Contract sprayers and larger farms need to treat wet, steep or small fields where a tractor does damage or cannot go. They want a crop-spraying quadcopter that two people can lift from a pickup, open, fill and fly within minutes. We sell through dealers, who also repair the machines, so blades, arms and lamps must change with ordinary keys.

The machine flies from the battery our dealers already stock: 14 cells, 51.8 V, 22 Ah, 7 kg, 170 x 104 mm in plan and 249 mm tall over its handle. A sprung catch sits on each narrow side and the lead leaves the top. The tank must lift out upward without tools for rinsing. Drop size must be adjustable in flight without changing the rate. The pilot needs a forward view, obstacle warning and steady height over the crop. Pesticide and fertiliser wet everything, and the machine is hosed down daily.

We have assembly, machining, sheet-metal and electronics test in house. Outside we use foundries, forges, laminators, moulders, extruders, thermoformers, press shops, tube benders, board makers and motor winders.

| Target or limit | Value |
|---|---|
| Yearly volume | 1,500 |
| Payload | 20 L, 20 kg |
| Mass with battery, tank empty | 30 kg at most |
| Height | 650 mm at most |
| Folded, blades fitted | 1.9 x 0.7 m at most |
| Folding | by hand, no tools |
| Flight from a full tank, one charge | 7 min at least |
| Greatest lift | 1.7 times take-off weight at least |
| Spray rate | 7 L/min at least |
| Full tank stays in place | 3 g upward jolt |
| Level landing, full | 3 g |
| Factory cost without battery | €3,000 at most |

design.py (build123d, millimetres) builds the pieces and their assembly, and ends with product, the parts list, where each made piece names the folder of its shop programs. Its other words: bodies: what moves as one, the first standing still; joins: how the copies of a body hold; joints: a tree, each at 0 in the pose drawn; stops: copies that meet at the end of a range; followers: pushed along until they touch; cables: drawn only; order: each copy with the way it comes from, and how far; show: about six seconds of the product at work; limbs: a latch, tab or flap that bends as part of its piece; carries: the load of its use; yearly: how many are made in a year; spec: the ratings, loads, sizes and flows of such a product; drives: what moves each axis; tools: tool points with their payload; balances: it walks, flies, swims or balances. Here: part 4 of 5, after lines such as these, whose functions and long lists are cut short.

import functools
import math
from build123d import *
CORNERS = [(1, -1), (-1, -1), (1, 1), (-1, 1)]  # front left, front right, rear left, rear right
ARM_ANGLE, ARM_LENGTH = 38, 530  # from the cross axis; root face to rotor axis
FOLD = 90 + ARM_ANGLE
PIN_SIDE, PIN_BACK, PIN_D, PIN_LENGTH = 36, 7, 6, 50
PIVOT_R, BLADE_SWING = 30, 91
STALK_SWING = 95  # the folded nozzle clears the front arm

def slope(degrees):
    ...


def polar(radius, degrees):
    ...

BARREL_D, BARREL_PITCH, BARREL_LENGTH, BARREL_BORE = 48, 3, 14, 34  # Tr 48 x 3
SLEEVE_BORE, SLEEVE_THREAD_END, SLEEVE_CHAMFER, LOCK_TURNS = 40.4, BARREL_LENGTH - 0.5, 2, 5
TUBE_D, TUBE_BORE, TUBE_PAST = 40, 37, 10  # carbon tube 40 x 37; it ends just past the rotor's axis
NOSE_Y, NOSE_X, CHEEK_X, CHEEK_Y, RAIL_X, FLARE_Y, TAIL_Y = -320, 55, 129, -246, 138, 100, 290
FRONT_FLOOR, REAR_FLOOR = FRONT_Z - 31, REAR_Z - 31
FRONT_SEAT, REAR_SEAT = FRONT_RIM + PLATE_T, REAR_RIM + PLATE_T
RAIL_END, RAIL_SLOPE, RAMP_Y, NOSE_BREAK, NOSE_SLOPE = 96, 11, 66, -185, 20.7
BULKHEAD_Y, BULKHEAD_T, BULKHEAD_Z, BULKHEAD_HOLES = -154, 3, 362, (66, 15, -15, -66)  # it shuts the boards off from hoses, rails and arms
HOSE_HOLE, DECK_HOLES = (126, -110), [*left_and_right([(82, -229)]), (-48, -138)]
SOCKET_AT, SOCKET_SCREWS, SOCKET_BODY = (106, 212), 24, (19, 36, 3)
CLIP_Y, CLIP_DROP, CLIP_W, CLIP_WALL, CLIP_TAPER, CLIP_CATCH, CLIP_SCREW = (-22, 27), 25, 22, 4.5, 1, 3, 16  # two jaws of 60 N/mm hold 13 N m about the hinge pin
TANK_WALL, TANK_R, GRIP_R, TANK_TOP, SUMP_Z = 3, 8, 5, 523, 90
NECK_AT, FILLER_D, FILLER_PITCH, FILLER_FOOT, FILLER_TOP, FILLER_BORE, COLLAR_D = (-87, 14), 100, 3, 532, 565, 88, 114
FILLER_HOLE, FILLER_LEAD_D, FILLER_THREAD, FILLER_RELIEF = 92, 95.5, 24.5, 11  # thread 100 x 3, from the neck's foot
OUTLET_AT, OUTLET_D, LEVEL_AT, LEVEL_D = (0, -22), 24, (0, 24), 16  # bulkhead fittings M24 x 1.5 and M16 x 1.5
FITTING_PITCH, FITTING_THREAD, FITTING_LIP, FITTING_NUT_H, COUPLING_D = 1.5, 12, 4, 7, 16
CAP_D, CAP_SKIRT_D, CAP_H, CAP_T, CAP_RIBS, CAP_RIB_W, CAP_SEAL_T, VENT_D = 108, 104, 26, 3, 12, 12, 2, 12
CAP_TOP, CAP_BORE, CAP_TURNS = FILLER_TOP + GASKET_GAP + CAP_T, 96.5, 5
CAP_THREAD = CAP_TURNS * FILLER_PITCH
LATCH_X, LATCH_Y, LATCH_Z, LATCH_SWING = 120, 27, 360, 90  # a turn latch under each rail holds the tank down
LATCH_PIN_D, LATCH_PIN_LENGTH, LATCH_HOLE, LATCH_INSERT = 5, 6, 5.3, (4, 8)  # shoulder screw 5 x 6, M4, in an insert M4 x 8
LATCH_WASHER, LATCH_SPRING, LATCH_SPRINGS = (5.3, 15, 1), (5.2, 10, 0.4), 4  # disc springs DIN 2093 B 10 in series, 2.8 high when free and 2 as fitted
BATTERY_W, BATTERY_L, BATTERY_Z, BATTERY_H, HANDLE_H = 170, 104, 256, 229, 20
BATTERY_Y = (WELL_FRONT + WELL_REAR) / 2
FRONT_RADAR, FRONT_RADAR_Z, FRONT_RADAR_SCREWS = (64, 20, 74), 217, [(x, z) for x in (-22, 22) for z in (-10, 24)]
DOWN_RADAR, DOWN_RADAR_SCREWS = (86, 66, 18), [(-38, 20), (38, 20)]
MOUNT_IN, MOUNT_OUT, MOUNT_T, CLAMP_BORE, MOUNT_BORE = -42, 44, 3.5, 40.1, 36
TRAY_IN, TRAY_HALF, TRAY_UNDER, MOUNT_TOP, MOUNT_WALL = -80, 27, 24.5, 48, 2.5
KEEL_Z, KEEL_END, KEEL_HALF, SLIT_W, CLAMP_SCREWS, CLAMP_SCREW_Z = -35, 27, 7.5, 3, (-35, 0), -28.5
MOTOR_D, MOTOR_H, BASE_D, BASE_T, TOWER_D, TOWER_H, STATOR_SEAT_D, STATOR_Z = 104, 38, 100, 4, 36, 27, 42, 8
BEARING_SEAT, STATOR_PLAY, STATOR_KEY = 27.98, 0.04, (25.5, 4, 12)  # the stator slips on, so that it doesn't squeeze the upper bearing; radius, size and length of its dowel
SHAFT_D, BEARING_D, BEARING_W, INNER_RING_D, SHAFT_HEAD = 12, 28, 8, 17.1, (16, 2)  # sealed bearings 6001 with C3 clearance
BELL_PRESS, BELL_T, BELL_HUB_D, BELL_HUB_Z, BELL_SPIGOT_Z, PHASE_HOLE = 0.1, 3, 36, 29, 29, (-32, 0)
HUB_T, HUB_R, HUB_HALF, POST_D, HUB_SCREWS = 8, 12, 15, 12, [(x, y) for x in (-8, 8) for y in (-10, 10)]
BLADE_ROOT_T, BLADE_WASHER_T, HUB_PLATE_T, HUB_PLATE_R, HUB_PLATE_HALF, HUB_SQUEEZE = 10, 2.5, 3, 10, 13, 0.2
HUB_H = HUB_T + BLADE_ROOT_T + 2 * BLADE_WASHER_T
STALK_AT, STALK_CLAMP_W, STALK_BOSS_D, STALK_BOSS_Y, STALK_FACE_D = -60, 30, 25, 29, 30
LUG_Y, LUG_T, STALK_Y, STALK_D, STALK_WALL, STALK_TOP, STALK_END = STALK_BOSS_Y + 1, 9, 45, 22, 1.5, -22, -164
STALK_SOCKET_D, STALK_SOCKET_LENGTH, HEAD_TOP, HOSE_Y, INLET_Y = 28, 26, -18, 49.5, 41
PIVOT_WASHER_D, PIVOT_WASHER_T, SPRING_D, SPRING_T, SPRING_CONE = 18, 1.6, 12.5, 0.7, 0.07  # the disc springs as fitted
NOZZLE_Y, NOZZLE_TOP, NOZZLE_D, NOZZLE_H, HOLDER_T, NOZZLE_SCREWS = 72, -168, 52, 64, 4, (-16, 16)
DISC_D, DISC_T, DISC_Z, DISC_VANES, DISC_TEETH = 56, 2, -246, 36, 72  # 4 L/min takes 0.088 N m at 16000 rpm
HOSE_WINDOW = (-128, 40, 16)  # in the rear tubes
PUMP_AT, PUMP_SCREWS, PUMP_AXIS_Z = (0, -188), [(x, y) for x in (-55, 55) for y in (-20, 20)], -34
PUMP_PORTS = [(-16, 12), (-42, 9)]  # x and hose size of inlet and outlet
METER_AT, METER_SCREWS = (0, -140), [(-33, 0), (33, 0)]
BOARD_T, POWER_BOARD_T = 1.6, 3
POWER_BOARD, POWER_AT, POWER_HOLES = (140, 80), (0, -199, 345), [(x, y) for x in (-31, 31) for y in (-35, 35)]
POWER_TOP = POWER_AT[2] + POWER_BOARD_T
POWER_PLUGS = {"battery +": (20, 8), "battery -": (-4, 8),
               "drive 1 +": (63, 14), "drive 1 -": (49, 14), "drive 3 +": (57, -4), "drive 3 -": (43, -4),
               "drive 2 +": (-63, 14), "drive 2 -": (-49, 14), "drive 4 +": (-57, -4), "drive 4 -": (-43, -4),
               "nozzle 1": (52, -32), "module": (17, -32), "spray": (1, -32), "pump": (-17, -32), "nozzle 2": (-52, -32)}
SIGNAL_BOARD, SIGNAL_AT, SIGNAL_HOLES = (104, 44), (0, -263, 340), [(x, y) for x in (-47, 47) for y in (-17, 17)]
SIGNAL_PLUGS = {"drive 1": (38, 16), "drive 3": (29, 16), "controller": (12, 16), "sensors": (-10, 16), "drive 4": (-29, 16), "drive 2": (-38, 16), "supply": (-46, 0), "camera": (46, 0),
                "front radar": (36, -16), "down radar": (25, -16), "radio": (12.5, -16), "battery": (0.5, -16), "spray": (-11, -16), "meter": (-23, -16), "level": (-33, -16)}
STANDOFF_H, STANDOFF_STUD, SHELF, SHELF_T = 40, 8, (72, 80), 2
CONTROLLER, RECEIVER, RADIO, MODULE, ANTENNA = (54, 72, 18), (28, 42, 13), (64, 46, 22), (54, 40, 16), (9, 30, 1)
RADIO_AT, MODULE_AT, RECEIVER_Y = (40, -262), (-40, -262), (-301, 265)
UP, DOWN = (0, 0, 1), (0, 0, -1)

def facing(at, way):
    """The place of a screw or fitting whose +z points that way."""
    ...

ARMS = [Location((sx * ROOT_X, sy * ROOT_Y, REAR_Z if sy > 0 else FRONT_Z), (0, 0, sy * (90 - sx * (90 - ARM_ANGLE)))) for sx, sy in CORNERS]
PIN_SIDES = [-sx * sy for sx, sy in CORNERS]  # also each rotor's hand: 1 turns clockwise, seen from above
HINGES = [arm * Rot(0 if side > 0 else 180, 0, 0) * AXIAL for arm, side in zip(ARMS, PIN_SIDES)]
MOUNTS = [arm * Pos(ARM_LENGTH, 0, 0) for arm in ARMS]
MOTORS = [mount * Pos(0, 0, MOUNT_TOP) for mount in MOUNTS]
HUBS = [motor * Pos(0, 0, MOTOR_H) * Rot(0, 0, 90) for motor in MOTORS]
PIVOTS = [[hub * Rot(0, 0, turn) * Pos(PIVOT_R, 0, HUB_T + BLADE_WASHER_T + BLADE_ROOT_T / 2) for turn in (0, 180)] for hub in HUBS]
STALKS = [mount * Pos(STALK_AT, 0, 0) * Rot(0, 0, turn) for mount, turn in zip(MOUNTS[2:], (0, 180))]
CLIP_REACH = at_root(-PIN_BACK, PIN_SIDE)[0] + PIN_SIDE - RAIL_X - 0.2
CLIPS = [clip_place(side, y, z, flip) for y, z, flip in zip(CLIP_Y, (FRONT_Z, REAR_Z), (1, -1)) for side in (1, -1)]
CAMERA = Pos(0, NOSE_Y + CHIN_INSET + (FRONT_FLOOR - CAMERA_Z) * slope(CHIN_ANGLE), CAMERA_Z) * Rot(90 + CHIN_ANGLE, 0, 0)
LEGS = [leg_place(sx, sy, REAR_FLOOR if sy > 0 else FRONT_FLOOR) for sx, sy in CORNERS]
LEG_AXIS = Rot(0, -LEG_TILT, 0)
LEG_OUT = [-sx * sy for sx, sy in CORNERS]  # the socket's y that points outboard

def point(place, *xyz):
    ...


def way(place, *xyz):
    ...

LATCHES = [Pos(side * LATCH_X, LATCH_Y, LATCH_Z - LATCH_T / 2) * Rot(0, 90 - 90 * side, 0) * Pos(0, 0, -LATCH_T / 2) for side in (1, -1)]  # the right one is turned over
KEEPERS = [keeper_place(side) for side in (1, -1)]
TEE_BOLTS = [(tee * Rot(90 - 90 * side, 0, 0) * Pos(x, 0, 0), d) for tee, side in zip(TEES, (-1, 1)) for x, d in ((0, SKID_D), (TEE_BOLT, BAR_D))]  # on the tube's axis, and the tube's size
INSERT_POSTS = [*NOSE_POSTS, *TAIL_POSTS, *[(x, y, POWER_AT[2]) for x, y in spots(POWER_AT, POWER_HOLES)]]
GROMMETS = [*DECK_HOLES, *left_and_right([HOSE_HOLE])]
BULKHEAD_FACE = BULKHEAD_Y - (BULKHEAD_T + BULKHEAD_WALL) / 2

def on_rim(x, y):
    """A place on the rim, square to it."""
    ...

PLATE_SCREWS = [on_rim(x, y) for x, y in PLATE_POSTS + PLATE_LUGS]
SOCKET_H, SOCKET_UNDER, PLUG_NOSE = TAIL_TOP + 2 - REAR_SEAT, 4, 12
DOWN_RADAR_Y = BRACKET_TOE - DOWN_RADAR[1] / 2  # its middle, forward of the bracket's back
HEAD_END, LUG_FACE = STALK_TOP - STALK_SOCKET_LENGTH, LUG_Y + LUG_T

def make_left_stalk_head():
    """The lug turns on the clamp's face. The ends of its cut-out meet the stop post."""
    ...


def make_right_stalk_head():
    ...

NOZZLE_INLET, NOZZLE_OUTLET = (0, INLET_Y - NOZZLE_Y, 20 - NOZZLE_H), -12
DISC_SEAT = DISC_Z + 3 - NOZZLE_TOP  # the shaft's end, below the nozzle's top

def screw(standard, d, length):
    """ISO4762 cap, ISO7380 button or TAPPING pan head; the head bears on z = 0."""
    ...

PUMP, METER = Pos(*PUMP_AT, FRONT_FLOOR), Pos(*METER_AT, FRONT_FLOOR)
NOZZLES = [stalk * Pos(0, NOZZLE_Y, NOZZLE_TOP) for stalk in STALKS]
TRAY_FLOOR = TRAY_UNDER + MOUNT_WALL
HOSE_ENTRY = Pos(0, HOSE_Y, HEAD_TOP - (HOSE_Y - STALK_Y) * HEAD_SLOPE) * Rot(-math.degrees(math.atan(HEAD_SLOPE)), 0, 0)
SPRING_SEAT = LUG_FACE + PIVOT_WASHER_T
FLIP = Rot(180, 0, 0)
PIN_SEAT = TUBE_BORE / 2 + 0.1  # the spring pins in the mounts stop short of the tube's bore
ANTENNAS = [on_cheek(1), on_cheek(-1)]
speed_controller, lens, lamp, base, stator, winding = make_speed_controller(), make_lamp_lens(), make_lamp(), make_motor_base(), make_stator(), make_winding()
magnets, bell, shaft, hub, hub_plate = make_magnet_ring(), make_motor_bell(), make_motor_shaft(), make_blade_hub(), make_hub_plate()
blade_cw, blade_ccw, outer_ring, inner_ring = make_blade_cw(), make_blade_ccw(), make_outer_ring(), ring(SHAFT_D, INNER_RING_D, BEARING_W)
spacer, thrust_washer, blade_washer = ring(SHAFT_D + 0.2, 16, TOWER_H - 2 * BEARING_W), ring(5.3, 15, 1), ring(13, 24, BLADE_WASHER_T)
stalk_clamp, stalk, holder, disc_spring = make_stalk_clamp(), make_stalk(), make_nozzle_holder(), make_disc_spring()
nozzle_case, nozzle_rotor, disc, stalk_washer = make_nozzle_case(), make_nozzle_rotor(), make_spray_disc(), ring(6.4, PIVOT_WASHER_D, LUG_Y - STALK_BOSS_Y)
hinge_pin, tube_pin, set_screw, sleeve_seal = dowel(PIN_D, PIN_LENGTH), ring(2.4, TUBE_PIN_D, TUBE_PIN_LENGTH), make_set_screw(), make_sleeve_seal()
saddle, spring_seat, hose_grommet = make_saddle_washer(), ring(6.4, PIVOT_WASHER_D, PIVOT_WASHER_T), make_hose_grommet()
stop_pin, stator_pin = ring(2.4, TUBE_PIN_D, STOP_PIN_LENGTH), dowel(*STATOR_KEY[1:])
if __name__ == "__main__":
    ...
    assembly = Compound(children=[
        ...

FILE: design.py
        *[motor * Pos(0, 0, STATOR_Z) * stator for motor in MOTORS],  # Stator
        *[motor * Pos(STATOR_KEY[0], 0, 0) * stator_pin for motor in MOTORS],  # Stator pin
        *[motor * Pos(0, 0, STATOR_Z) * winding for motor in MOTORS],  # Winding
        *[motor * Pos(0, 0, z) * outer_ring for motor in MOTORS for z in (0, TOWER_H - BEARING_W)],  # Outer ring
        *[motor * Pos(0, 0, z) * inner_ring for motor in MOTORS for z in (0, TOWER_H - BEARING_W)],  # Inner ring
        *[motor * Pos(0, 0, BEARING_W) * spacer for motor in MOTORS],  # Bearing spacer
        *[motor * magnets for motor in MOTORS],  # Magnet ring
        *[motor * bell for motor in MOTORS],  # Motor bell
        *[motor * shaft for motor in MOTORS],  # Motor shaft
        *[motor * FLIP * thrust_washer for motor in MOTORS],  # Thrust washer
        *[motor * FLIP * Pos(0, 0, 1) * screw("ISO4762", 5, 12) for motor in MOTORS],  # Thrust screw
        *[place * hub for place in HUBS],  # Blade hub
        *[place * Pos(x, y, HUB_T) * screw("ISO4762", 4, 14) for place in HUBS for x, y in HUB_SCREWS],  # Hub screw
        *[pivot * Pos(0, 0, z) * blade_washer for pair in PIVOTS for pivot in pair for z in (-BLADE_ROOT_T / 2 - BLADE_WASHER_T, BLADE_ROOT_T / 2)],  # Blade washer
        *[pivot * blade_cw for pair, hand in zip(PIVOTS, PIN_SIDES) if hand > 0 for pivot in pair],  # Blade CW
        *[pivot * blade_ccw for pair, hand in zip(PIVOTS, PIN_SIDES) if hand < 0 for pivot in pair],  # Blade CCW
        *[place * Pos(0, 0, HUB_H) * hub_plate for place in HUBS],  # Hub plate
        *[place * Pos(x, 0, HUB_H + HUB_PLATE_T) * thrust_washer for place in HUBS for x in (PIVOT_R, -PIVOT_R)],  # Pivot washer
        *[place * Pos(x, 0, HUB_H + HUB_PLATE_T + 1) * screw("ISO7380", 5, 20) for place in HUBS for x in (PIVOT_R, -PIVOT_R)],  # Pivot screw
        *[place * stalk_clamp for place in STALKS],  # Stalk clamp
        *[place * facing((0, -PIN_SEAT, 0), (0, -1, 0)) * tube_pin for place in STALKS],  # Stalk pin
        *[place * facing((0, -KEEL_HALF, CLAMP_SCREW_Z), (0, -1, 0)) * screw("ISO4762", 4, 14) for place in STALKS],  # Stalk clamp screw
        *[place * facing((0, STALK_BOSS_Y, 0), (0, 1, 0)) * stalk_washer for place in STALKS],  # Friction washer
        STALKS[0] * make_left_stalk_head(),  # Left stalk head-1
        STALKS[1] * make_right_stalk_head(),  # Right stalk head-1
        *[place * HOSE_ENTRY * hose_grommet for place in STALKS],  # Hose grommet
        *[place * facing((0, LUG_FACE, 0), (0, 1, 0)) * spring_seat for place in STALKS],  # Stalk washer
        *[place * facing((0, SPRING_SEAT + k * SPRING_T, 0), (0, 1, 0)) * disc_spring for place in STALKS for k in (0, 1)],  # Disc spring
        *[place * facing((0, SPRING_SEAT + 2 * SPRING_T + SPRING_CONE, 0), (0, 1, 0)) * screw("ISO7380", 6, 20) for place in STALKS],  # Stalk screw
        *[place * Pos(0, STALK_Y, STALK_END) * stalk for place in STALKS],  # Stalk
        *[place * holder for place in STALKS],  # Nozzle holder
        *[place * nozzle_case for place in NOZZLES],  # Nozzle
        *[place * Pos(x, 0, HOLDER_T) * screw("ISO4762", 3, 10) for place in NOZZLES for x in NOZZLE_SCREWS],  # Nozzle screw
        *[place * nozzle_rotor for place in NOZZLES],  # Nozzle rotor
        *[place * Pos(0, NOZZLE_Y, DISC_Z) * disc for place in STALKS],  # Spray disc
        *[place * Pos(0, NOZZLE_Y, DISC_Z) * FLIP * screw("ISO7380", 3, 10) for place in STALKS],  # Disc screw
    ])


# ================================================================ product
NYLON, BLACK, PURPLE, ANODISED, POWDER, MILKY_GREY = "PA6-GF30", "#1f1f21 plastic", "#54406b paint", "#232325 anodised", "#262628 paint", "#c9c9c9 plastic"


def made(name, material, finish, **more):
    return {name: {"folder": name.lower().replace(" ", "_"), "material": material, "finish": finish, **more}}


def unit(name, what, material, finish, grams, **more):
    return {name: {"bought": what, "material": material, "finish": finish, "grams": grams, **more}}


def thread(male, d, pitch, start, end):
    return {"male": male, "d": d, "pitch": pitch, "from": list(start), "to": list(end)}


def fitting_thread(d):
    return thread(True, d, FITTING_PITCH, (0, 0, -FITTING_THREAD), (0, 0, TANK_WALL))


def tapped(places, depth):
    return [thread(False, 3, 0.5, (x, y, 0), (x, y, depth)) for x, y in places]


MOTOR = "frameless outrunner motor set 9620, 100 rpm/V, 58.8 V, 5.5 N m, 11 N m peak"
PUMP_UNIT = "brushless motor with diaphragm pump head and controller, 58.8 V 60 W, 8 L/min, 0.5 MPa, IP67"
NOZZLE_UNIT = "liquid-cooled brushless nozzle motor with controller and anti-drip valve, 58.8 V 150 W, 16000 rpm, 5 L/min"
CAMERA_UNIT = "1080p camera with two lamps, 12 V 8 W"
ELBOW_UNIT = "quick-release elbow coupling 16 mm, for 12 mm hose"
PLUG_UNIT = "keyed anti-spark battery plug with sunk contacts, 2 poles and 4 data pins, 180 A, 350 A peak"
# Screws in metal go in with thread locker
BLACK_SCREWS = {
    "Cover screw": "ISO4762 M3x10", "Camera screw": "ISO4762 M3x14", "Clip screw": "ISO4762 M4x8", "Leg bolt": "ISO7380 M4x35", "Tee bolt": "ISO7380 M4x35", "Bar bolt": "ISO7380 M4x30", "Tee nut": "ISO10511 M4",
    "Bracket bolt": "ISO7380 M4x30", "Root screw": "ISO4762 M5x20", "Pin screw": "ISO4026 M4x4", "Clamp screw": "ISO4762 M4x16", "Guard screw": "ISO7380 M3x8", "Hood screw": "ISO4762 M3x10",
    "Motor screw": "ISO4762 M4x10", "Stalk clamp screw": "ISO4762 M4x14", "Stalk screw": "ISO7380 M6x20", "Nozzle screw": "ISO4762 M3x10", "Socket screw": "TAPPING 2.9x9.5",
    "Radar screw": "ISO7380 M3x8", "Leg nut": "ISO10511 M4", "Bracket nut": "ISO10511 M4", "Pivot washer": "large washer ISO7093 M5, 15 x 1", "Stalk washer": "large washer ISO7093 M6, 18 x 1.6",
    "Latch washer": "large washer ISO7093 M5, 15 x 1"}
BRIGHT_SCREWS = {
    "Nose cover screw": "TAPPING 2.9x13", "Camera nut": "ISO10511 M3", "Tie screw": "ISO7380 M4x8", "Pump screw": "TAPPING 4.2x13", "Meter screw": "TAPPING 2.9x13",
    "Tray screw": "TAPPING 4.2x13", "Leg screw": "ISO7380 M5x14", "Board screw": "TAPPING 2.9x9.5", "Shelf screw": "ISO7380 M3x6", "Lens screw": "ISO7380 M3x10",
    "Thrust screw": "ISO4762 M5x12", "Hub screw": "ISO4762 M4x14", "Pivot screw": "ISO7380 M5x20", "Disc screw": "ISO7380 M3x10",
    **dict.fromkeys(("Tube pin", "Mount pin", "Stalk pin"), "slotted spring pin ISO 8752 4 x 4"), "Stop pin": "slotted spring pin ISO 8752 4 x 6", "Stator pin": "ISO2338 4x12",
    "Thrust washer": "large washer ISO7093 M5, 15 x 1"}
PIECES = {
    **made("Frame", NYLON, BLACK), **made("Canopy", "PC-ABS", PURPLE), **made("Tail cover", "PC-ABS", PURPLE), **made("Nose cover", NYLON, BLACK),
    **made("Canopy gasket", "rubber EPDM", "black rubber"), **made("Tail gasket", "rubber EPDM", "black rubber"), **made("Arm clip", NYLON, BLACK),
    **made("Tank", "HDPE", MILKY_GREY), **made("Filler neck", "HDPE", MILKY_GREY, threads=[thread(True, FILLER_D, FILLER_PITCH, (0, 0, FILLER_THREAD), (0, 0, FILLER_RELIEF))]),
    **made("Tank cap", "PP", BLACK, threads=[thread(False, FILLER_D, FILLER_PITCH, (0, 0, -CAP_H), (0, 0, CAP_THREAD - CAP_H))]),
    **made("Latch keeper", "HDPE", MILKY_GREY), **made("Tank latch", "aluminium 6061-T6", ANODISED),
    **made("Battery tray", NYLON, BLACK), **made("Left skid", "aluminium 6061-T6", ANODISED), **made("Right skid", "aluminium 6061-T6", ANODISED),
    **made("Foot", "rubber EPDM", "black rubber"), **made("Leg socket", "aluminium A380", POWDER), **made("Left tee shell", NYLON, BLACK), **made("Right tee shell", NYLON, BLACK),
    **made("Cross bar", "aluminium 6061-T6", ANODISED), **made("Radar bracket", "aluminium 5052-H32", ANODISED), **made("Avionics shelf", "aluminium 5052-H32", ANODISED),
    **made("Top plate", "aluminium 5052-H32", ANODISED), **made("Leg plate", "stainless steel 304", "stainless steel"),
    **made("Power board", "FR4", "green"), **made("Signal board", "FR4", "green"),
    **made("Hinge root", "aluminium A380", POWDER),
    **made("Hinge socket", "alloy steel 42CrMo4", POWDER), **made("Backing plate", "stainless steel 304", "stainless steel"),
    **made("Lock sleeve", "aluminium 6061-T6", ANODISED),
    **made("Motor mount", "aluminium A380", POWDER), **made("Guard plate", "aluminium 5052-H32", ANODISED), **made("Controller hood", NYLON, BLACK), **made("Lamp lens", "PC", "clear"),
    **made("Motor base", "aluminium A380", POWDER), **made("Motor bell", "aluminium A380", POWDER), **made("Motor shaft", "stainless steel 303", "stainless steel"),
    **made("Blade hub", "aluminium 6061-T6", ANODISED), **made("Hub plate", "aluminium 6061-T6", ANODISED),
    **made("Blade CW", NYLON, "#3a3a3c plastic"), **made("Blade CCW", NYLON, "#3a3a3c plastic"),
    **made("Stalk clamp", "aluminium A380", POWDER), **made("Left stalk head", "aluminium A380", POWDER), **made("Right stalk head", "aluminium A380", POWDER),
    **made("Stalk", "aluminium 6061-T6", ANODISED),
    **made("Nozzle holder", NYLON, BLACK), **made("Spray disc", NYLON, BLACK),
    **{name: {"bought": what, "material": "stainless steel 304", "finish": "#222222 paint"} for name, what in BLACK_SCREWS.items()},
    **{name: {"bought": what, "material": "stainless steel 304", "finish": "stainless steel"} for name, what in BRIGHT_SCREWS.items()},
    "Insert": {"bought": "INSERT M3x5"}, "Clip insert": {"bought": "INSERT M4x4"}, "Latch insert": {"bought": "INSERT M4x8"}, "Outer ring": {"bought": "BEARING 6001"}, "Inner ring": {"bought": "BEARING 6001"},
    "Sleeve seal": {"bought": "ORING 40x2", "material": "rubber EPDM", "finish": "black rubber"},
    **unit("Plate screw", "countersunk tapping screw ISO 7050 ST2.9 x 13", "stainless steel 304", "#222222 paint", 0.6, threads=[thread(True, 2.9, -1.1, (0, 0, -13), (0, 0, -1.4))]),
    **unit("Root nut", "hexagon weld nut DIN 929 M5, stainless", "stainless steel 304", "stainless steel", 1.6, threads=[thread(False, 5, 0.8, (0, 0, 0), (0, 0, 4))]),
    **unit("Hinge pin", "hardened dowel pin 6 h6 x 50, stainless, ISO 8734", "stainless steel 420", "stainless steel", 11),
    **unit("Front tube", "carbon fibre tube 40 x 37, 518 long, drilled", "carbon fibre", "#2a2a2c plastic", 148),

    **unit("Rear tube", "carbon fibre tube 40 x 37, 518 long, drilled and slotted", "carbon fibre", "#2a2a2c plastic", 147),
    **unit("Hinge bush", "flanged composite bush 6 x 8 x 8, flange 12", "mild steel strip with sintered bronze and PTFE lining", "tin-plated steel", 1.8),
    **unit("Bearing spacer", "spacer sleeve 12.2 x 16 x 11", "aluminium 6061-T6", "aluminium", 2.5),
    **unit("Blade washer", "ptfe washer M12, 13 x 24 x 2.5", "PTFE", BLACK, 1.7),
    **unit("Friction washer", "phenolic friction washer 6.4 x 18 x 1", "phenolic laminate", BLACK, 0.3),
    **unit("Disc spring", "disc spring DIN 2093 A, 12.5 x 6.2 x 0.7, 660 N, stainless", "stainless spring steel 301", "stainless steel", 0.5),
    **unit("Latch spring", "disc spring DIN 2093 B, 10 x 5.2 x 0.4, 209 N, stainless", "stainless spring steel 301", "stainless steel", 0.18),
    **unit("Latch screw", "shoulder screw 5 x 6, M4, stainless, with thread lock", "stainless steel 304", "#222222 paint", 3.4, threads=[thread(True, LATCH_INSERT[0], 0.7, (0, 0, -2), (0, 0, -LATCH_INSERT[1]))]),
    **unit("Saddle washer", "saddle washer M4 for 16 mm tube, nylon", "PA6", BLACK, 0.6),
    **unit("Standoff", "male-female hexagon standoff M3 x 40 + 8, 5.5 across flats, brass", "brass C360", "brass", 9,
           threads=[thread(True, 3, 0.5, (0, 0, -0.75), (0, 0, -STANDOFF_STUD)), thread(False, 3, 0.5, (0, 0, STANDOFF_H), (0, 0, STANDOFF_H - 6))]),
    **unit("Stator", MOTOR, "electrical steel M270-35A", "grey paint", 450), **unit("Winding", MOTOR, "copper", "copper", 220),
    **unit("Magnet ring", MOTOR, "steel", POWDER, 180),
    **unit("Speed controller", "potted brushless speed controller that stops when its pulses stop, 58.8 V, 80 A, 150 A peak", "aluminium 6061-T6", BLACK, 150),
    **unit("Lamp", "LED navigation lamp module 12 V 1 W", "FR4", "white plastic", 6),
    **unit("Nozzle", NOZZLE_UNIT, "aluminium 6061-T6", ANODISED, 270, threads=tapped([(x, 0) for x in NOZZLE_SCREWS], -8)),
    **unit("Nozzle rotor", NOZZLE_UNIT, "stainless steel 304", "stainless steel", 90, threads=[thread(False, 3, 0.5, (0, 0, DISC_SEAT), (0, 0, DISC_SEAT + 8))]),
    **unit("Pump", PUMP_UNIT, NYLON, BLACK, 560), **unit("Pump rotor", PUMP_UNIT, "stainless steel 304", "stainless steel", 140),
    **unit("Flow meter", "two-channel flow meter 12 V, 2 x 5 L/min, a pulse output for each, push-in ports 9 and 8 mm", "PP", BLACK, 85),
    **unit("Outlet", "bulkhead tank outlet M24 x 1.5 with strainer and self-closing 16 mm coupling", "PP", BLACK, 20, threads=[fitting_thread(OUTLET_D)]),
    **unit("Outlet elbow", ELBOW_UNIT, "PP", BLACK, 10), **unit("Outlet collar", ELBOW_UNIT, "acetal (POM)", "#1430c8 plastic", 1),
    **unit("Level switch", "bulkhead float switch M16 x 1.5 with plug", "PP", BLACK, 15, threads=[fitting_thread(LEVEL_D)]),
    **unit("Outlet seal", "flat sealing ring 24 x 32 x 2, EPDM", "rubber EPDM", "black rubber", 0.8), **unit("Level seal", "flat sealing ring 16 x 24 x 2, EPDM", "rubber EPDM", "black rubber", 0.6),
    **unit("Outlet nut", "plastic lock nut M24 x 1.5", "PP", BLACK, 3, threads=[thread(False, OUTLET_D, FITTING_PITCH, (0, 0, 0), (0, 0, FITTING_NUT_H))]),
    **unit("Level nut", "plastic lock nut M16 x 1.5", "PP", BLACK, 1.4, threads=[thread(False, LEVEL_D, FITTING_PITCH, (0, 0, 0), (0, 0, FITTING_NUT_H))]),
    **unit("Plate grommet", "push-in grommet for a 12 mm hole, bore 8, 2.5 mm panel", "rubber EPDM", "black rubber", 0.7),
    **unit("Bulkhead grommet", "push-in grommet for a 25 mm hole, bore 21, 3.5 mm panel", "rubber EPDM", "black rubber", 1.6),
    **unit("Grommet", "push-in grommet for a 12 mm hole, bore 8, 3 mm panel", "rubber EPDM", "black rubber", 0.7),
    **unit("Arm grommet", "push-in grommet for a 25 mm hole, bore 21, 7 mm panel", "rubber EPDM", "black rubber", 2),
    **unit("Hose grommet", "oval push-in grommet for a 14 x 10 slot", "rubber EPDM", "black rubber", 0.3),
    **unit("Cap vent", "snap-in tank breather valve 12 mm", "PP", BLACK, 2), **unit("Cap seal", "flat sealing ring 86 x 97.5 x 2, EPDM", "rubber EPDM", "black rubber", 5),
    **unit("Battery", "smart lithium battery 14S 51.8 V 22 Ah 20C with protection, thermistor, CAN gauge and sprung catches", "PC-ABS", BLACK, 7000),
    **unit("Battery socket", "keyed anti-spark panel socket with shrouded pins, 2 poles and 4 data pins, 180 A, 350 A peak", "PA6", BLACK, 35),
    **unit("Socket cap", "dust cap with strap, for the battery socket", "rubber EPDM", "black rubber", 4),
    **unit("Fold label", "self-adhesive polyester label 64 x 20, printed: Unplug the battery, but leave it in until the arms are folded. Put it back before they are opened.", "PET", "#e8c020 plastic", 0.4),
    **unit("Battery plug", PLUG_UNIT, "PA6", "#e8c020 plastic", 25), **unit("Plug hood", PLUG_UNIT, "PA6", BLACK, 6),
    **unit("Camera", CAMERA_UNIT, "aluminium 6061-T6", BLACK, 70), **unit("Camera lamp", CAMERA_UNIT, "PC", "#ddd8a0 plastic", 1),
    **unit("Obstacle radar", "millimetre-wave obstacle radar 12 V 3 W", "PC", BLACK, 110, threads=tapped(FRONT_RADAR_SCREWS, 8)),
    **unit("Terrain radar", "millimetre-wave terrain radar 12 V 2 W", "PC", BLACK, 95, threads=tapped([(x, y - DOWN_RADAR_Y) for x, y in DOWN_RADAR_SCREWS], 8)),
    **unit("Flight controller", "flight controller with two inertial sensors, 12 V 5 W", "aluminium 6061-T6", "grey paint", 90),
    **unit("Satellite receiver", "sealed RTK satellite receiver with patch antenna and compass, 5 V 1 W", "ABS", BLACK, 30),
    **unit("Radio", "radio and video link 2.4 GHz with two antenna sockets and two switched outputs that hold when the link is lost, 12 V 4 W", "aluminium 6061-T6", BLACK, 75),
    **unit("Antenna", "self-adhesive dipole antenna 2.4 GHz with coaxial lead", "FR4", BLACK, 1),
    **unit("Power module", "potted power module with two separate converters, 58.8 V to 12 V 3 A and 12 V 2 A", "aluminium 6061-T6", BLACK, 55)}


def nth(name, k, each=1):
    """The copies of a piece that belong to limb k."""
    return [f"{name}-{k * each + i + 1}" for i in range(each)]


def every(name, count):
    return nth(name, 0, count)


def one(name, k):
    return f"{name}-{k + 1}"


def tube_of(k):
    return one("Rear tube" if k > 1 else "Front tube", k % 2)


def blades_of(k):
    return nth("Blade CW" if PIN_SIDES[k] > 0 else "Blade CCW", k // 2, 2)


def head_of(i):
    return ("Left stalk head-1", "Right stalk head-1")[i]


def put(copies, source=UP, travel=40, **more):
    return {"put": [copies] if isinstance(copies, str) else copies, "from": [round(v, 6) for v in source], "travel": travel, **more}


def hinge(name, on, place, axis=UP, **more):
    return {"name": name, "type": "hinge", "on": on, "moves": name, "at": place.position, "axis": way(place, *axis), **more}


NAMES = ["front left", "front right", "rear left", "rear right"]
BODIES = {"frame": ["Frame-1"], "pump": ["Pump rotor-1"], "cap": ["Tank cap-1", "Cap seal-1", "Cap vent-1"]}
JOINTS = [hinge("pump", "frame", PUMP * Pos(0, 0, PUMP_AXIS_Z), (1, 0, 0)),
          {**hinge("cap", "frame", Pos(*NECK_AT, CAP_TOP)), "type": "screw", "pitch": FILLER_PITCH, "range": [0, 360 * CAP_TURNS], "comes_out": True}]
DRIVES = [{"joint": "pump", "by": ["Pump-1", "Pump rotor-1"], "rated": 0.19, "peak": 0.4, "speed": 18000}]
STOPS, LIMBS, FOLLOWERS = [], [], []
JAW_X, JAW_Z = CLIP_REACH - 20, 10  # the root of each jaw
JOINS = [
    *[[name, "Frame-1", "press"] for name in every("Insert", len(INSERT_POSTS)) + every("Clip insert", 8)],  # the knurled inserts are melted in
    *[[name, "Frame-1", "snap"] for name in every("Grommet", len(GROMMETS)) + every("Bulkhead grommet", len(BULKHEAD_HOLES))],
    [one("Grommet", len(GROMMETS)), "Nose cover-1", "snap"], ["Plate grommet-1", "Top plate-1", "snap"], ["Top plate-1", "Frame-1", "glue"],
    *[[name, one("Backing plate", k), "weld"] for k in range(4) for name in nth("Root nut", k, 4)],
    *[[one("Arm grommet", k), one("Backing plate", k), "snap"] for k in range(4)],
    ["Canopy gasket-1", "Frame-1", "glue"], ["Canopy gasket-1", "Top plate-1", "glue"], ["Tail gasket-1", "Top plate-1", "glue"], ["Fold label-1", "Tail cover-1", "glue"], ["Tank-1", "Top plate-1", "rests"], ["Filler neck-1", "Tank-1", "weld"],
    ["Cap vent-1", "Tank cap-1", "snap"], ["Cap seal-1", "Tank cap-1", "press"], ["Socket cap-1", "Battery socket-1", "press"],
    ["Outlet elbow-1", "Outlet-1", "press"],  # a latch holds the coupling
    ["Battery-1", "Battery tray-1", "snap"],  # its catches are sprung slides that its handle draws back, drawn fixed
    ["Battery plug-1", "Battery socket-1", "press"],  # its contacts' springs hold it, and it pulls out by hand
    # The modules sit on pads of double-sided foam tape, which damp them and peel off
    ["Radio-1", "Frame-1", "glue"], ["Power module-1", "Frame-1", "glue"], ["Flight controller-1", "Avionics shelf-1", "glue"],
    ["Satellite receiver-1", "Frame-1", "glue"], ["Satellite receiver-2", "Top plate-1", "glue"], *[[name, "Nose cover-1", "glue"] for name in every("Antenna", 2)],
    *[[one("Foot", k), "Left skid-1" if k < 2 else "Right skid-1", "press"] for k in range(4)]]


def unlocked(k):
    """Sleeve backed off, blades swung outward, stalk laid along the tube."""
    name = NAMES[k]
    return {f"{name} lock": 360 * LOCK_TURNS, f"{name} blade 1": -90, f"{name} blade 2": 90, **({f"{name} stalk": STALK_SWING} if k > 1 else {})}


for k, name in enumerate(NAMES):
    arm, lock, rotor = f"{name} arm", f"{name} lock", f"{name} rotor"
    BODIES[arm] = [tube_of(k), *[one(p, k) for p in ("Hinge socket", "Motor mount", "Guard plate", "Speed controller", "Controller hood", "Lamp", "Lamp lens", "Lens screw", "Motor base", "Stator", "Winding",
                                                     "Tube pin", "Stop pin", "Stator pin")],
                   *[c for p, n in (("Hinge bush", 2), ("Mount pin", 4), ("Clamp screw", 2), ("Guard screw", 4), ("Hood screw", 2), ("Motor screw", 4), ("Outer ring", 2)) for c in nth(p, k, n)]]
    BODIES[lock] = [one("Lock sleeve", k), one("Sleeve seal", k)]
    BODIES[rotor] = [*[one(p, k) for p in ("Motor bell", "Magnet ring", "Motor shaft", "Bearing spacer", "Thrust washer", "Thrust screw", "Blade hub", "Hub plate")],
                     *[c for p, n in (("Inner ring", 2), ("Hub screw", 4), ("Blade washer", 4), ("Pivot washer", 2), ("Pivot screw", 2)) for c in nth(p, k, n)]]
    rear_first = {**unlocked(k + 2), f"{NAMES[k + 2]} arm": FOLD} if k < 2 else {}
    JOINTS += [hinge(arm, "frame", ARMS[k] * Pos(-PIN_BACK, PIN_SIDES[k] * PIN_SIDE, 0), (0, 0, PIN_SIDES[k]), range=[0, FOLD], after={**unlocked(k), **rear_first}, holds_by=[one("Hinge socket", k), one("Hinge root", k)]),
               {**hinge(lock, arm, HINGES[k]), "type": "screw", "pitch": BARREL_PITCH, "range": [0, 360 * LOCK_TURNS], "comes_out": True, "holds_by": [one("Sleeve seal", k), tube_of(k)]},
               hinge(rotor, arm, MOTORS[k], (0, 0, -PIN_SIDES[k]))]
    DRIVES.append({"joint": rotor, "by": [one("Stator", k), one("Magnet ring", k)], "rated": 5.5, "peak": 11, "speed": 22800})  # hover takes 4.9 N m at 2750 rpm; 3800 rpm lifts 1.9 times the full weight
    STOPS += [{"joint": arm, "at": 0, "between": [one("Hinge socket", k), one("Hinge root", k)]}, {"joint": arm, "at": FOLD, "between": [tube_of(k), one("Arm clip", k)]}]
    for jaw, s in ((f"{name} jaw 1", -1), (f"{name} jaw 2", 1)):
        low, high = sorted((s * JAW_Z - CLIP_DROP, s * 30 - CLIP_DROP))
        LIMBS.append({"name": jaw, "of": one("Arm clip", k), "box": [[JAW_X - 5, -CLIP_W, low], [CLIP_REACH + 30, CLIP_W, high]],
                      "at": point(CLIPS[k], JAW_X, 0, s * JAW_Z - CLIP_DROP), "axis": way(CLIPS[k], 0, -s, 0), "range": [0, 7]})
        FOLLOWERS.append({"joint": jaw, "between": [jaw, tube_of(k)], "toward": -1})
    for i, blade in enumerate(blades_of(k)):
        BODIES[f"{name} blade {i + 1}"] = [blade]
        JOINTS.append(hinge(f"{name} blade {i + 1}", rotor, PIVOTS[k][i], range=[-BLADE_SWING, BLADE_SWING], holds_by=[one("Blade washer", 4 * k + 2 * i + 1), blade]))
    JOINS += [[tube_of(k), one("Hinge socket", k), "glue"], [one("Motor mount", k), tube_of(k), "clamp"], *[[c, one("Hinge socket", k), "press"] for c in (*nth("Hinge bush", k, 2), one("Tube pin", k), one("Stop pin", k))],
              *[[c, one("Motor mount", k), "press"] for c in nth("Mount pin", k, 4)],
              *[[one(p, k), one("Motor mount", k), "glue"] for p in ("Speed controller", "Lamp", "Lamp lens")],  # bedded in silicone, which is cut to change them
              # The stator is set in retaining compound. Outer rings and magnet ring have it too
              [one("Stator", k), one("Motor base", k), "glue"], *[[c, one("Motor base", k), "press"] for c in (*nth("Outer ring", k, 2), one("Stator pin", k))], [one("Magnet ring", k), one("Motor bell", k), "press"],
              [one("Motor shaft", k), one("Motor bell", k), "press"],
              *[[c, one("Motor shaft", k), "press"] for c in nth("Inner ring", k, 2)]]  # a push fit, which the thrust screw clamps
for i, name in enumerate(NAMES[2:]):
    stalk_body, disc_body = f"{name} stalk", f"{name} disc"
    BODIES[f"{name} arm"] += [one(p, i) for p in ("Stalk clamp", "Stalk pin", "Stalk clamp screw", "Friction washer", "Stalk washer", "Stalk screw")] + nth("Disc spring", i, 2)
    BODIES[stalk_body] = [head_of(i), *[one(p, i) for p in ("Hose grommet", "Stalk", "Nozzle holder", "Nozzle")], *nth("Nozzle screw", i, 2)]
    BODIES[disc_body] = [one(p, i) for p in ("Nozzle rotor", "Spray disc", "Disc screw")]
    JOINTS += [hinge(stalk_body, f"{name} arm", MOUNTS[i + 2] * Pos(STALK_AT, 0, 0), (0, 1, 0), range=[0, STALK_SWING], holds_by=[one("Friction washer", i), head_of(i)]), hinge(disc_body, stalk_body, NOZZLES[i], DOWN)]
    DRIVES.append({"joint": disc_body, "by": [one("Nozzle", i), one("Nozzle rotor", i)], "rated": 0.09, "peak": 0.18, "speed": 96000})
    STOPS += [{"joint": stalk_body, "at": end, "between": [head_of(i), one("Stalk clamp", i)]} for end in (0, STALK_SWING)]
    JOINS += [[one("Stalk clamp", i), tube_of(i + 2), "clamp"], [one("Stalk pin", i), one("Stalk clamp", i), "press"], [one("Hose grommet", i), head_of(i), "press"], [one("Stalk", i), head_of(i), "glue"], [one("Stalk", i), one("Nozzle holder", i), "glue"]]
# The tank's weight rests on the top plate, and the two latches keep it from lifting. Their disc springs hold them shut or open by friction
for i, name in enumerate(("left tank latch", "right tank latch")):
    BODIES[name] = [one("Tank latch", i)]
    JOINTS.append(hinge(name, "frame", LATCHES[i], DOWN, range=[0, LATCH_SWING], holds_by=[one("Latch washer", i), one("Tank latch", i)]))
    STOPS += [{"joint": name, "at": end, "between": [one("Tank latch", i), "Frame-1"]} for end in (0, LATCH_SWING)]
    JOINS += [[one("Latch insert", i), "Frame-1", "press"], [one("Latch keeper", i), "Tank-1", "weld"]]

# ---------------------------------------------------------------- order of assembly
BACK, AHEAD = (0, 1, 0), (0, -1, 0)
ORDER = [put("Frame-1"), put(every("Insert", len(INSERT_POSTS))), put(every("Latch insert", 2), DOWN), put(every("Grommet", len(GROMMETS)), DOWN),
         {"put": every("Bulkhead grommet", len(BULKHEAD_HOLES)), "path": [[0, -15, 0], [0, 0, 60]]}]
for k, place in enumerate(CLIPS):
    ORDER += [put(copies, way(place, 1, 0, 0)) for copies in (nth("Clip insert", k, 2), one("Arm clip", k), nth("Clip screw", k, 2))]
for k, place in enumerate(ARMS):
    out = way(place, 1, 0, 0)
    ORDER += [{"group": f"backing {k + 1}", "steps": [put(one("Backing plate", k)), put(nth("Root nut", k, 4), -out)]}, {"put": [f"@backing {k + 1}"], "path": [list(-out), [0, 0, 80]]},
              put(one("Arm grommet", k), out), put(one("Hinge root", k), out), put(nth("Root screw", k, 4), out)]
ORDER += [
    put(["Pump-1", "Pump rotor-1"], DOWN), put(every("Pump screw", 4), DOWN, 90), put("Flow meter-1", DOWN, 90), put(every("Meter screw", 2), DOWN, 90), put(["Radio-1", "Power module-1"], DOWN),
    {"group": "nose", "steps": [put("Nose cover-1"), put(one("Grommet", len(GROMMETS)), DOWN), *[put(one("Antenna", k), way(place, *UP), 10) for k, place in enumerate(ANTENNAS)],
                                put(["Camera-1", *every("Camera lamp", 2)], way(CAMERA, 0, 0, 1)), put(every("Camera screw", 2), way(CAMERA, 0, 0, 1)),
                                {"put": every("Camera nut", 2), "path": [list(way(CAMERA, 0, 0, -8)), [0, 0, 70]]}]},
    put("@nose", DOWN, 90), put(every("Nose cover screw", 4), DOWN, 80)]
for i, side in enumerate(("Left", "Right")):
    steps = [put(f"{side} skid-1"), {"put": nth("Foot", i, 2), "along": f"{side} skid-1"}]
    for k in (i, i + 2):
        steps += [put(one("Leg socket", k), way(LEGS[k] * LEG_AXIS, 0, 0, 1)), put(one("Leg bolt", k), way(LEGS[k], 0, -LEG_OUT[k], 0)), put(one("Leg nut", k), way(LEGS[k], 0, LEG_OUT[k], 0), 15)]
    ORDER += [{"group": f"{side} leg", "steps": steps}, put(f"@{side} leg", DOWN, 160)]
ORDER += [put(every("Leg plate", 4), UP, 80), put(every("Leg screw", 8), UP, 80), put("Battery tray-1", DOWN, 140), put(every("Tray screw", 4), DOWN, 160)]
front = way(TEE_BOLTS[0][0], 0, 0, 1)
ORDER += [
    put(["Left tee shell-1", "Right tee shell-2"], -front, 20), put("Cross bar-1", front), put(["Right tee shell-1", "Left tee shell-2"], front),
    put(every("Tee bolt", 2) + every("Bar bolt", 2), front), put(every("Tee nut", 4), -front, 15),
    {"group": "radars", "steps": [put("Radar bracket-1"), put("Terrain radar-1", DOWN), put(["Radar screw-5", "Radar screw-6"], UP, 100), put("Obstacle radar-1", AHEAD), put(every("Radar screw", 4), BACK)]},
    put(nth("Saddle washer", 0, 2), AHEAD, 15), {"put": ["@radars"], "path": [[0, -12, 0], [0, 0, -6], [0, -100, 0]]}, put(every("Bracket bolt", 2), AHEAD),
    put(nth("Saddle washer", 1, 2), BACK, 15), put(every("Bracket nut", 2), BACK, 15),
    put(["Power board-1", "Signal board-1"], UP, 80), put(every("Board screw", 4) + every("Standoff", 4), UP, 80), put("Satellite receiver-1")]
for k, place in enumerate(ARMS):
    out, left = way(place, 1, 0, 0), way(place, 0, 1, 0)
    top_bush, low_bush = nth("Hinge bush", k, 2)[::PIN_SIDES[k]]
    ORDER += [
        {"group": f"tube {k + 1}", "steps": [put(one("Hinge socket", k)), put(top_bush), put(low_bush, DOWN), put(tube_of(k), out, 80), put(one("Tube pin", k))]},
        put(f"@tube {k + 1}", out), put(one("Hinge pin", k), UP, 70), put(one("Pin screw", k), out, 20),
        {"group": f"sleeve {k + 1}", "steps": [put(one("Lock sleeve", k)), put(one("Sleeve seal", k), -out)]},
        {"put": [f"@sleeve {k + 1}"], "path": [list(out * LOCK_TURNS * BARREL_PITCH), list(out * ARM_LENGTH)], "lead": BARREL_PITCH, "at": place.position}, put(one("Stop pin", k), DOWN)]
    if k > 1:
        i, side = k - 2, way(STALKS[k - 2], 0, 1, 0)
        ORDER += [
            put(one("Stalk clamp", i), out, 100), put(one("Stalk pin", i), -side), put(one("Stalk clamp screw", i), -side), put(one("Friction washer", i), side),
            {"group": f"nozzle {i + 1}", "steps": [put([one("Nozzle", i), one("Nozzle rotor", i)]), put(one("Spray disc", i), DOWN), put(one("Disc screw", i), DOWN), put(one("Nozzle holder", i)),
                                                    put(nth("Nozzle screw", i, 2)), put(one("Stalk", i)), put(head_of(i)), put(one("Hose grommet", i))]},
            put(f"@nozzle {i + 1}", side), *[put(c, side) for c in (one("Stalk washer", i), *nth("Disc spring", i, 2), one("Stalk screw", i))]]
    low, high = zip(nth("Outer ring", k, 2), nth("Inner ring", k, 2))
    ORDER += [
        put(one("Motor mount", k), out, 110), put(nth("Mount pin", 2 * k, 2), left), put(nth("Mount pin", 2 * k + 1, 2), -left), put(nth("Clamp screw", k, 2), -left),
        put(one("Guard plate", k), DOWN), put(nth("Guard screw", k, 4), DOWN), put(one("Speed controller", k)),
        put(one("Lamp", k), out), put(one("Lamp lens", k), out), put(one("Lens screw", k), out),
        {"group": f"bell {k + 1}", "steps": [put(one("Motor bell", k)), put(one("Magnet ring", k), DOWN), put(one("Motor shaft", k), UP, 50)]},
        {"group": f"motor {k + 1}", "steps": [put(one("Motor base", k)), put(list(low), DOWN), put(one("Bearing spacer", k)), put(list(high)), put(one("Stator pin", k)), put([one("Stator", k), one("Winding", k)]),
                                               put(f"@bell {k + 1}", UP, 50), put(one("Thrust washer", k), DOWN), put(one("Thrust screw", k), DOWN)]},
        put(f"@motor {k + 1}"), put(nth("Motor screw", k, 4), DOWN, 100), put(one("Controller hood", k), UP, 50), put(nth("Hood screw", k, 2), UP, 50),
        put(one("Blade hub", k)), put(nth("Hub screw", k, 4)), put(nth("Blade washer", k, 4)[::2]), put(blades_of(k)), put(nth("Blade washer", k, 4)[1::2]), put(one("Hub plate", k)),
        put(nth("Pivot washer", k, 2)), put(nth("Pivot screw", k, 2))]
through_neck = lambda at: [[0, 0, 300], [NECK_AT[0] + 22 - at[0], NECK_AT[1] - at[1], 0], [0, 0, 250]]
# Leads and hoses are laid in the open rails, and all are connected to the power board before the shelf covers it
ORDER += [
    {"group": "top", "steps": [put("Top plate-1"), put("Plate grommet-1"), put("Battery socket-1"), put(every("Socket screw", 2))]}, put("@top", UP, 120),
    *[put([one("Plate screw", k) for k, place in enumerate(PLATE_SCREWS) if (abs(place.position.X) > RAIL_X) == leaning], way(on_rim(0, 0), *UP) if leaning else UP) for leaning in (False, True)],
    put(every("Tie screw", 8)), put("Satellite receiver-2"), put("Avionics shelf-1"), put(every("Shelf screw", 4)), put("Flight controller-1"),
    put(["Canopy gasket-1", "Tail gasket-1"], UP, 120), put("Canopy-1", UP, 140), put("Tail cover-1"), put(every("Cover screw", 10), UP, 90), put("Socket cap-1"), put("Fold label-1"),
    {"group": "outlet", "steps": [put("Outlet-1"), put("Outlet seal-1", DOWN)]}, {"group": "level", "steps": [put("Level switch-1"), put("Level seal-1", DOWN)]},
    {"group": "tank", "steps": [put("Tank-1"), put("Filler neck-1"), *[put(one("Latch keeper", i), way(place, *UP)) for i, place in enumerate(KEEPERS)],
                                {"put": ["@outlet"], "path": through_neck(OUTLET_AT)}, {"put": ["@level"], "path": through_neck(LEVEL_AT)},
                                put(["Outlet nut-1", "Level nut-1"], DOWN)]}, put("@tank", UP, 480), put(["Outlet elbow-1", "Outlet collar-1"], DOWN, 20)]
for i, place in enumerate(LATCHES):
    stack = [one("Latch screw", i), *nth("Latch spring", i, LATCH_SPRINGS)[::-1], one("Latch washer", i)]
    ORDER += [{"group": f"latch screw {i + 1}", "steps": [put(copy) for copy in stack]}, put(one("Tank latch", i), way(place, 1, 0, 0)), put(f"@latch screw {i + 1}", DOWN)]
ORDER += [
    {"group": "cap", "steps": [put("Tank cap-1"), put("Cap seal-1", DOWN), put("Cap vent-1")]}, put("@cap", UP, 50),
    put("Battery-1", UP, 280), put(["Battery plug-1", "Plug hood-1"])]

# ---------------------------------------------------------------- cables and hoses
# 51.8 V (58.8 V charged), 127 A in loaded hover, 330 A peak: battery, which has its own cut-out > plug > socket > two silicone leads of 16 mm2 in the left rail > 350 A terminals on the power board.
#   Each rotor (32 A, 82 A peak): two 85 A terminals > two leads of 6 mm2 in the arm > speed controller (80 A, 150 A peak) > three phase leads > winding. It senses the rotor from the windings.
#   Pump (1.2 A) and nozzles (3.4 A each, 6.8 A peak) have their own controllers, each on a fused 10 A plug with supply, return and pulse.
#   The battery reports charge, current and temperature over CAN, through the socket's data pins and the signal board; a divider on the power board gives its voltage a second way.
#   The flight controller warns the pilot, turns for home and lands on these, before the cut-out opens.
# 12 V, 2 A: the power module's second converter (own fuse) > diode > flight controller alone; a second diode backs it up from the first converter.
# 12 V, 3 A: first converter (own fuse) > signal board > a fuse each for camera, radio, both radars and flow meter. The lamps take 12 V from their speed controllers.
# 5 V, 0.4 A: flight controller > satellite receivers with their compasses, in the nose's tip and the tail. 3.3 V, 5 mA: signal board > pull-ups of flow meter and float switch.
# The flight controller's pulses reach speed controllers, pump and nozzles through the signal board. It stops the spray if the meter's two channels differ.
# The radio has an antenna in each cheek, and disarms all drives; the battery plug isolates them.
# Cut-off on the signal board: each speed controller's pulse line has a series resistor and, after it, two transistors in series to ground, one for each switched output of the radio.
#   With both outputs on, all four lines stay low and the rotors stop, whatever the flight controller sends. The outputs run in the radio's lead.
# The boards are lacquered. The grommets round their bay are sealed with silicone once the leads are in; the bay and the box behind it each have weep holes of their own.
# Bullet plugs at the speed controllers, ring lugs, the float switch's plug, hose couplings and cable ties are not drawn
CABLES = []
SLACK_FROM, SLACK_TO, SLACK_RAMP, SLACK_LEAD, SLACK_TURNS = 66, 366, 100, 30, 3


def loose_turns(d, inside, y, z):
    """Points and directions of the turns in a tube, which hold the 75 mm that the arm's fold draws out. All leads twist together."""
    length, straight = SLACK_TO - SLACK_FROM, math.hypot(y, z)

    def at(run):
        share = math.sin(math.pi / 2 * min(1, run / SLACK_RAMP, (length - run) / SLACK_RAMP)) ** 2
        twisted = run - SLACK_LEAD / 2 + (max(0, SLACK_LEAD - run) ** 2 - max(0, SLACK_LEAD + run - length) ** 2) / (2 * SLACK_LEAD)
        angle = math.degrees(math.atan2(z, y)) + 360 * SLACK_TURNS * twisted / (length - SLACK_LEAD)
        return inside(SLACK_FROM + run, *polar(straight + share * ((TUBE_BORE - d) / 2 - 0.1 - straight), angle))
    return [(at(run), (at(run + 0.1) - at(run - 0.1)).normalized()) for run in range(0, length + 1, 10)]


def lay(d, finish, *corners, slack=()):
    """A cable through (x, y, z) corners, each rounded to 3.3 diameters or more. A body's name holds for the corners after it, and the slack lies where the frame is left."""
    body, stops = "frame", []
    for corner in corners:
        if isinstance(corner, str):
            body = corner
        else:
            stops.append((body, Vector(corner)))
    ways = [(b - a).normalized() for (_, a), (_, b) in zip(stops, stops[1:])]
    through = [(*stops[0], ways[0])]
    for (body, at), come, go in zip(stops[1:], ways, ways[1:]):
        turn = math.radians(come.get_angle(go))
        radius = d * max(3.3, 1 / math.tan(max(turn, 0.02) / 2))
        start, inward = at - come * radius * math.tan(turn / 2), (go - come * come.dot(go))
        steps = math.ceil(turn / 0.55) if turn > 0.02 else 0
        for angle in [turn * k / steps for k in range(steps + 1)] if steps else [0]:
            side = inward.normalized() if steps else inward
            here = start + (come * math.sin(angle) + side * (1 - math.cos(angle))) * radius
            if (here - through[-1][1]).dot(through[-1][2]) > 0.5:
                through.append((body, here, come * math.cos(angle) + side * math.sin(angle)))
    through.append((*stops[-1], ways[-1]))
    first = sum(body == "frame" for body, *_ in through)
    through[first:first] = [(through[first][0], at, along) for at, along in slack]
    CABLES.append({"d": d, "finish": finish, "through": [[body, [round(v, 2) for v in at], [round(v, 4) for v in along]] for body, at, along in through]})


def mirrored(side, *points):
    return [(side * x, y, z) for x, y, z in points]


def in_rail(x, height, *stations):
    """Along the left rail, which climbs toward the tail; `height` holds at y = -100."""
    return [(x, y, height + (y + 100) * slope(RAIL_SLOPE)) for y in stations]


def power_plug(name, high, dx=0, dy=0):
    return POWER_AT[0] + POWER_PLUGS[name][0] + dx, POWER_AT[1] + POWER_PLUGS[name][1] + dy, POWER_TOP + high


def signal_plug(name, high):
    return SIGNAL_AT[0] + SIGNAL_PLUGS[name][0], SIGNAL_AT[1] + SIGNAL_PLUGS[name][1], SIGNAL_AT[2] + BOARD_T + high


def from_signal_plug(name, z):
    x, y, top = signal_plug(name, 4.5)
    return [(x, y, top), (x, y, z)]


def round_corner(x, y, reach, z):
    """From the lane at y in the front box to the lane at x in the left rail; `reach` is x - y along the slant between them."""
    return [(reach + y, y, z), (x, x - reach, z)]


RED, DARK, MILKY = "#b02018 plastic", "black rubber", "#e6e6e6 plastic"
BATTERY_TOP, LOOP_TOP, PLUG_TOP = BATTERY_Z + BATTERY_H, 538, REAR_SEAT + SOCKET_H + 30
WALL_LANE, WALL_REACH, WALL_X, WELL_LANE = -132, 228.5, 116.5, 98.5  # the battery's leads follow the walls of tank bay and battery well
LANES = {"-": (-139, 238, 123.3), "+": (-144.4, 245.6, 128.7)}  # the arms' leads: y in the front box, reach, x in the rail
ARMS_HOLE, BATTERY_HOLE, SMALL_HOLE = BULKHEAD_HOLES[:3]
LUG_H, TERMINAL_H, VH_H = 9, 13, 16


def along_walls(z, height, z_rear):
    """From the front box to the left of the battery well."""
    return [*round_corner(WALL_X, WALL_LANE, WALL_REACH, z), *in_rail(WALL_X, height, -70, 60), (WALL_X, 117, z_rear), (WELL_LANE, 135, z_rear)]


for k, (pole, finish, turn, z, height, z_rear) in enumerate((("battery +", RED, 13, 358, 362, 405), ("battery -", DARK, 29, 366.3, 370.5, 413.5))):
    x, y = SOCKET_AT[0] - 4 + 8 * k, SOCKET_AT[1] + 8 - 16 * k
    lay(8, DARK, (x - 2, BATTERY_Y - 29, BATTERY_TOP + 2), (x - 2, BATTERY_Y - 29, LOOP_TOP), (x, SOCKET_AT[1], LOOP_TOP), (x, SOCKET_AT[1], PLUG_TOP))
    lay(8, finish, power_plug(pole, TERMINAL_H), power_plug(pole, z - POWER_TOP, 9 * k - 1.5, 13), (turn, WALL_LANE, z), *along_walls(z, height, z_rear), (WELL_LANE, 162, z_rear), (SOCKET_AT[0], y, z_rear), (SOCKET_AT[0], y, REAR_SEAT - SOCKET_UNDER))
# The battery's data: one lead beside the two from its spout, and one from the socket to the signal board
x, y = SOCKET_AT
lay(3, DARK, (x - 2, BATTERY_Y - 22, BATTERY_TOP + 2), (x - 2, BATTERY_Y - 22, LOOP_TOP - 8), (x, y - 8, LOOP_TOP - 8), (x, y - 8, PLUG_TOP))
lay(3, DARK, *from_signal_plug("battery", 380), (SMALL_HOLE + 4, -200, 380), (SMALL_HOLE + 4, -166, 367), (SMALL_HOLE + 4, -148, 367), (SMALL_HOLE + 4, -136, 373), (20, -136, 373), (50, WALL_LANE, 373),
    *along_walls(373, 377.5, 420.5), (WELL_LANE, 185, 425), (x - 6.5, y, 425), (x - 6.5, y, REAR_SEAT - SOCKET_UNDER))

for k, (sx, sy) in enumerate(CORNERS):
    arm, mount, body = ARMS[k], MOUNTS[k], f"{NAMES[k]} arm"
    # y is toward the hinge pin
    inside = lambda out, y, z: point(arm, out, PIN_SIDES[k] * y, z)
    at_end = lambda x, y, z: point(mount, x, PIN_SIDES[k] * y, z)
    plug = f"drive {k + 1}"

    def from_box(pole, dx, z, height):
        """Through the bulkhead, along the front box and, for a rear arm, up the rail."""
        lane, reach, x = LANES[pole]
        rail = [*round_corner(x, lane, reach, z), *in_rail(x, height, -70, 80)] if sy > 0 else []
        return mirrored(sx, (ARMS_HOLE + dx, BULKHEAD_FACE - 10, z), (ARMS_HOLE + dx, lane, z), *rail)

    for pole, finish, s in (("+", RED, 1), ("-", DARK, -1)):
        side, high = 2.7 * s * sy, -3 if sy < 0 else 0
        z, lug = 359.2 + 2.7 * sy, f"{plug} {pole}"
        lead = [power_plug(lug, LUG_H), power_plug(lug, z - POWER_TOP, sx * (4 - 2 * s), 9), *from_box(pole, 2.7 * s - 1.5, z, 364), inside(-22.3 - 1.5 * sy + 1.2 * s, side, high)]
        past_window = [inside(SLACK_TO + 6, side, high), inside(SLACK_TO + 24, side + 7, high)]
        lay(5, finish, *lead if sy > 0 else [lead[0], *lead[2:]], inside(-8, side, high), body, *past_window, at_end(-60, 4 * s * sy, 0), at_end(35.8, 4 * s * sy, 0), at_end(35.8, 4 * s * sy, 34), at_end(8, 4 * s * sy, 34),
            slack=loose_turns(5, inside, side, high))
    side, high, dx, z = (0, 6, 3.6, 373) if sy < 0 else (3, 5, 0, 378)
    lead = [*from_signal_plug(plug, z), *mirrored(sx, (ARMS_HOLE + dx, -238, z), (ARMS_HOLE + dx, -190, z)), *from_box("+", dx - 0.5, 367, 370)]
    if sy < 0:
        lead[-1:] = mirrored(sx, (ARMS_HOLE + dx, -148.5, 367), (106, -148.5, 367), (116, -140, 366))
    lay(3, DARK, *lead, inside(-24, side, high), inside(-8, side, high), body, inside(SLACK_TO + 10, side, high), at_end(-60, 9.5, 5), at_end(30, 9.5, 5), at_end(30, 9.5, 32), at_end(8, 9.5, 32),
        slack=loose_turns(3, inside, side, high))
    lay(2, DARK, body, at_end(8, -10, 30), at_end(26, -10, 30), at_end(26, -10, 6), at_end(MOUNT_OUT, -10, 6))
    for turn in (0, 120, 240):
        x, y = Vector(PHASE_HOLE).X + polar(2.3, turn)[0], polar(2.3, turn)[1]
        lay(3.6, DARK, body, point(mount, x, y, TRAY_FLOOR + 13.5), point(mount, x, y, MOUNT_TOP + STATOR_Z - 2.4))
    if sy > 0:
        stalk_body, name = f"{NAMES[k]} stalk", f"nozzle {k - 1}"
        at_stalk = lambda x, y, z: point(mount, STALK_AT + x, -PIN_SIDES[k] * y, z)
        window = HOSE_WINDOW[0] - STALK_AT
        coupling = (sx * 66, METER_AT[1], FRONT_FLOOR - 22)  # under the deck, so that the hose in the frame has no joint
        lay(8, MILKY, (sx * 22, *coupling[1:]), coupling)
        # Hose and nozzle lead have 70 mm more slack, for the folded stalk; it lies loose in the tube and is drawn straight
        lay(8, DARK, coupling, *mirrored(sx, (78, *coupling[1:]), (*HOSE_HOLE, FRONT_FLOOR - 32), *in_rail(HOSE_HOLE[0], 356.5, HOSE_HOLE[1], 96)), inside(-30.5, 0, -6), inside(-8, 0, -6), body,
            inside(SLACK_TO + 14, 0, -6), at_stalk(window + 26, HOSE_Y, 11), stalk_body,
            at_stalk(-2, HOSE_Y, 12), at_stalk(-2, HOSE_Y, STALK_TOP - 30), at_stalk(0, INLET_Y, STALK_END + 10), at_stalk(0, INLET_Y, NOZZLE_TOP + NOZZLE_INLET[2] - 7), slack=loose_turns(8, inside, 0, -6))
        x, y, _ = power_plug(name, 0)
        lead = [power_plug(name, VH_H), (x, y, 378), *mirrored(sx, (ARMS_HOLE - 5, -190, 377)), *from_box("-", -4.5, 367, 370)]
        lay(3.5, DARK, *lead, inside(-26, -3, 5), inside(-8, -3, 5), body, inside(SLACK_TO + 6, -3, 5), at_stalk(window - 14, 8, 3), at_stalk(window + 5, 24, 5), at_stalk(window + 29, HOSE_Y, 18), stalk_body,
            at_stalk(4.2, HOSE_Y, 18), at_stalk(4.2, HOSE_Y, STALK_TOP - 30), at_stalk(6, INLET_Y + 1, STALK_END + 10), at_stalk(6, INLET_Y + 1, NOZZLE_TOP - 20), at_stalk(7, INLET_Y + 7, NOZZLE_TOP - 24), slack=loose_turns(3.5, inside, -3, 5))

# The cap's tether ends in a loose ring round the neck, and turns with it
tether = lambda radius, angle, z: Vector(*NECK_AT, z) + Vector(*polar(radius, angle))
ring_r, ring_z = FILLER_D / 2 + 1.5, FILLER_FOOT + 4
lay(2.5, DARK, "cap", tether(ring_r - 4, 180, CAP_TOP + 2.5), tether(ring_r + 18, 180, CAP_TOP + 2.5), tether(ring_r + 18, 180, ring_z),
    *[tether(ring_r / math.cos(math.radians(7.5)), angle, ring_z) for angle in range(195, 541, 15)])

# Tank > pump > flow meter
(inlet, _), (outlet, _) = PUMP_PORTS
lay(12, MILKY, (0, OUTLET_AT[1] - 13, SUMP_Z - 26), (0, -90, SUMP_Z - 26), (inlet, PUMP_AT[1], SUMP_Z - 6), (inlet, PUMP_AT[1], FRONT_FLOOR - 57))
lay(9, MILKY, (outlet, PUMP_AT[1], FRONT_FLOOR - 57), (outlet, PUMP_AT[1], 216), (*METER_AT, 216), (*METER_AT, FRONT_FLOOR - 36))

# Through the bulkhead and the front box's floor: pump, flow meter and float switch
front_left, front_right, (hole_x, hole_y) = DECK_HOLES


def under_deck(dx, dy, hole_dx, z):
    """From ahead of the bulkhead to above the grommet in the front box."""
    return [(SMALL_HOLE + hole_dx, -168, z), (SMALL_HOLE + hole_dx, hole_y + dy, z), (hole_x + dx, hole_y + dy, z)]


x, y, _ = power_plug("pump", 0)
lay(3.5, DARK, power_plug("pump", VH_H), (x, y, 377.5), (x - 2, -205, 375), *under_deck(0, -2, -4, 356), (hole_x, hole_y - 2, 312), (-30, -156.5, 312), (45, -156.5, 312), (45, -170.3, 311))
for name, dx, hole_dx, z, top, tail in (
        ("meter", 1.6, 0, 356, 381, [(hole_x + 1.6, hole_y + 1.3, 315), (-26, hole_y + 3, 315)]),
        ("level", -1.6, -2, 360.5, 384, [(hole_x - 1.6, hole_y + 1.3, 320), (hole_x - 2, -127, 306), (-40, -126, 280), (-30, -124, 140), (-24, -60, 78), (-24, 0, 56), (0, LEVEL_AT[1], 56), (*LEVEL_AT, SUMP_Z - 16)])):
    lay(2.5, DARK, *from_signal_plug(name, top), (SMALL_HOLE + hole_dx, -200, top), *under_deck(dx, 1.3, hole_dx, z), *tail)

# Through the deck, to the nose cover: power module, radio, camera and radars
MODULE_FACE, RADIO_FACE = MODULE_AT[1] + MODULE[1] / 2, RADIO_AT[1] + RADIO[1] / 2
x, y, _ = power_plug("module", 0)
hole_x, hole_y = front_right
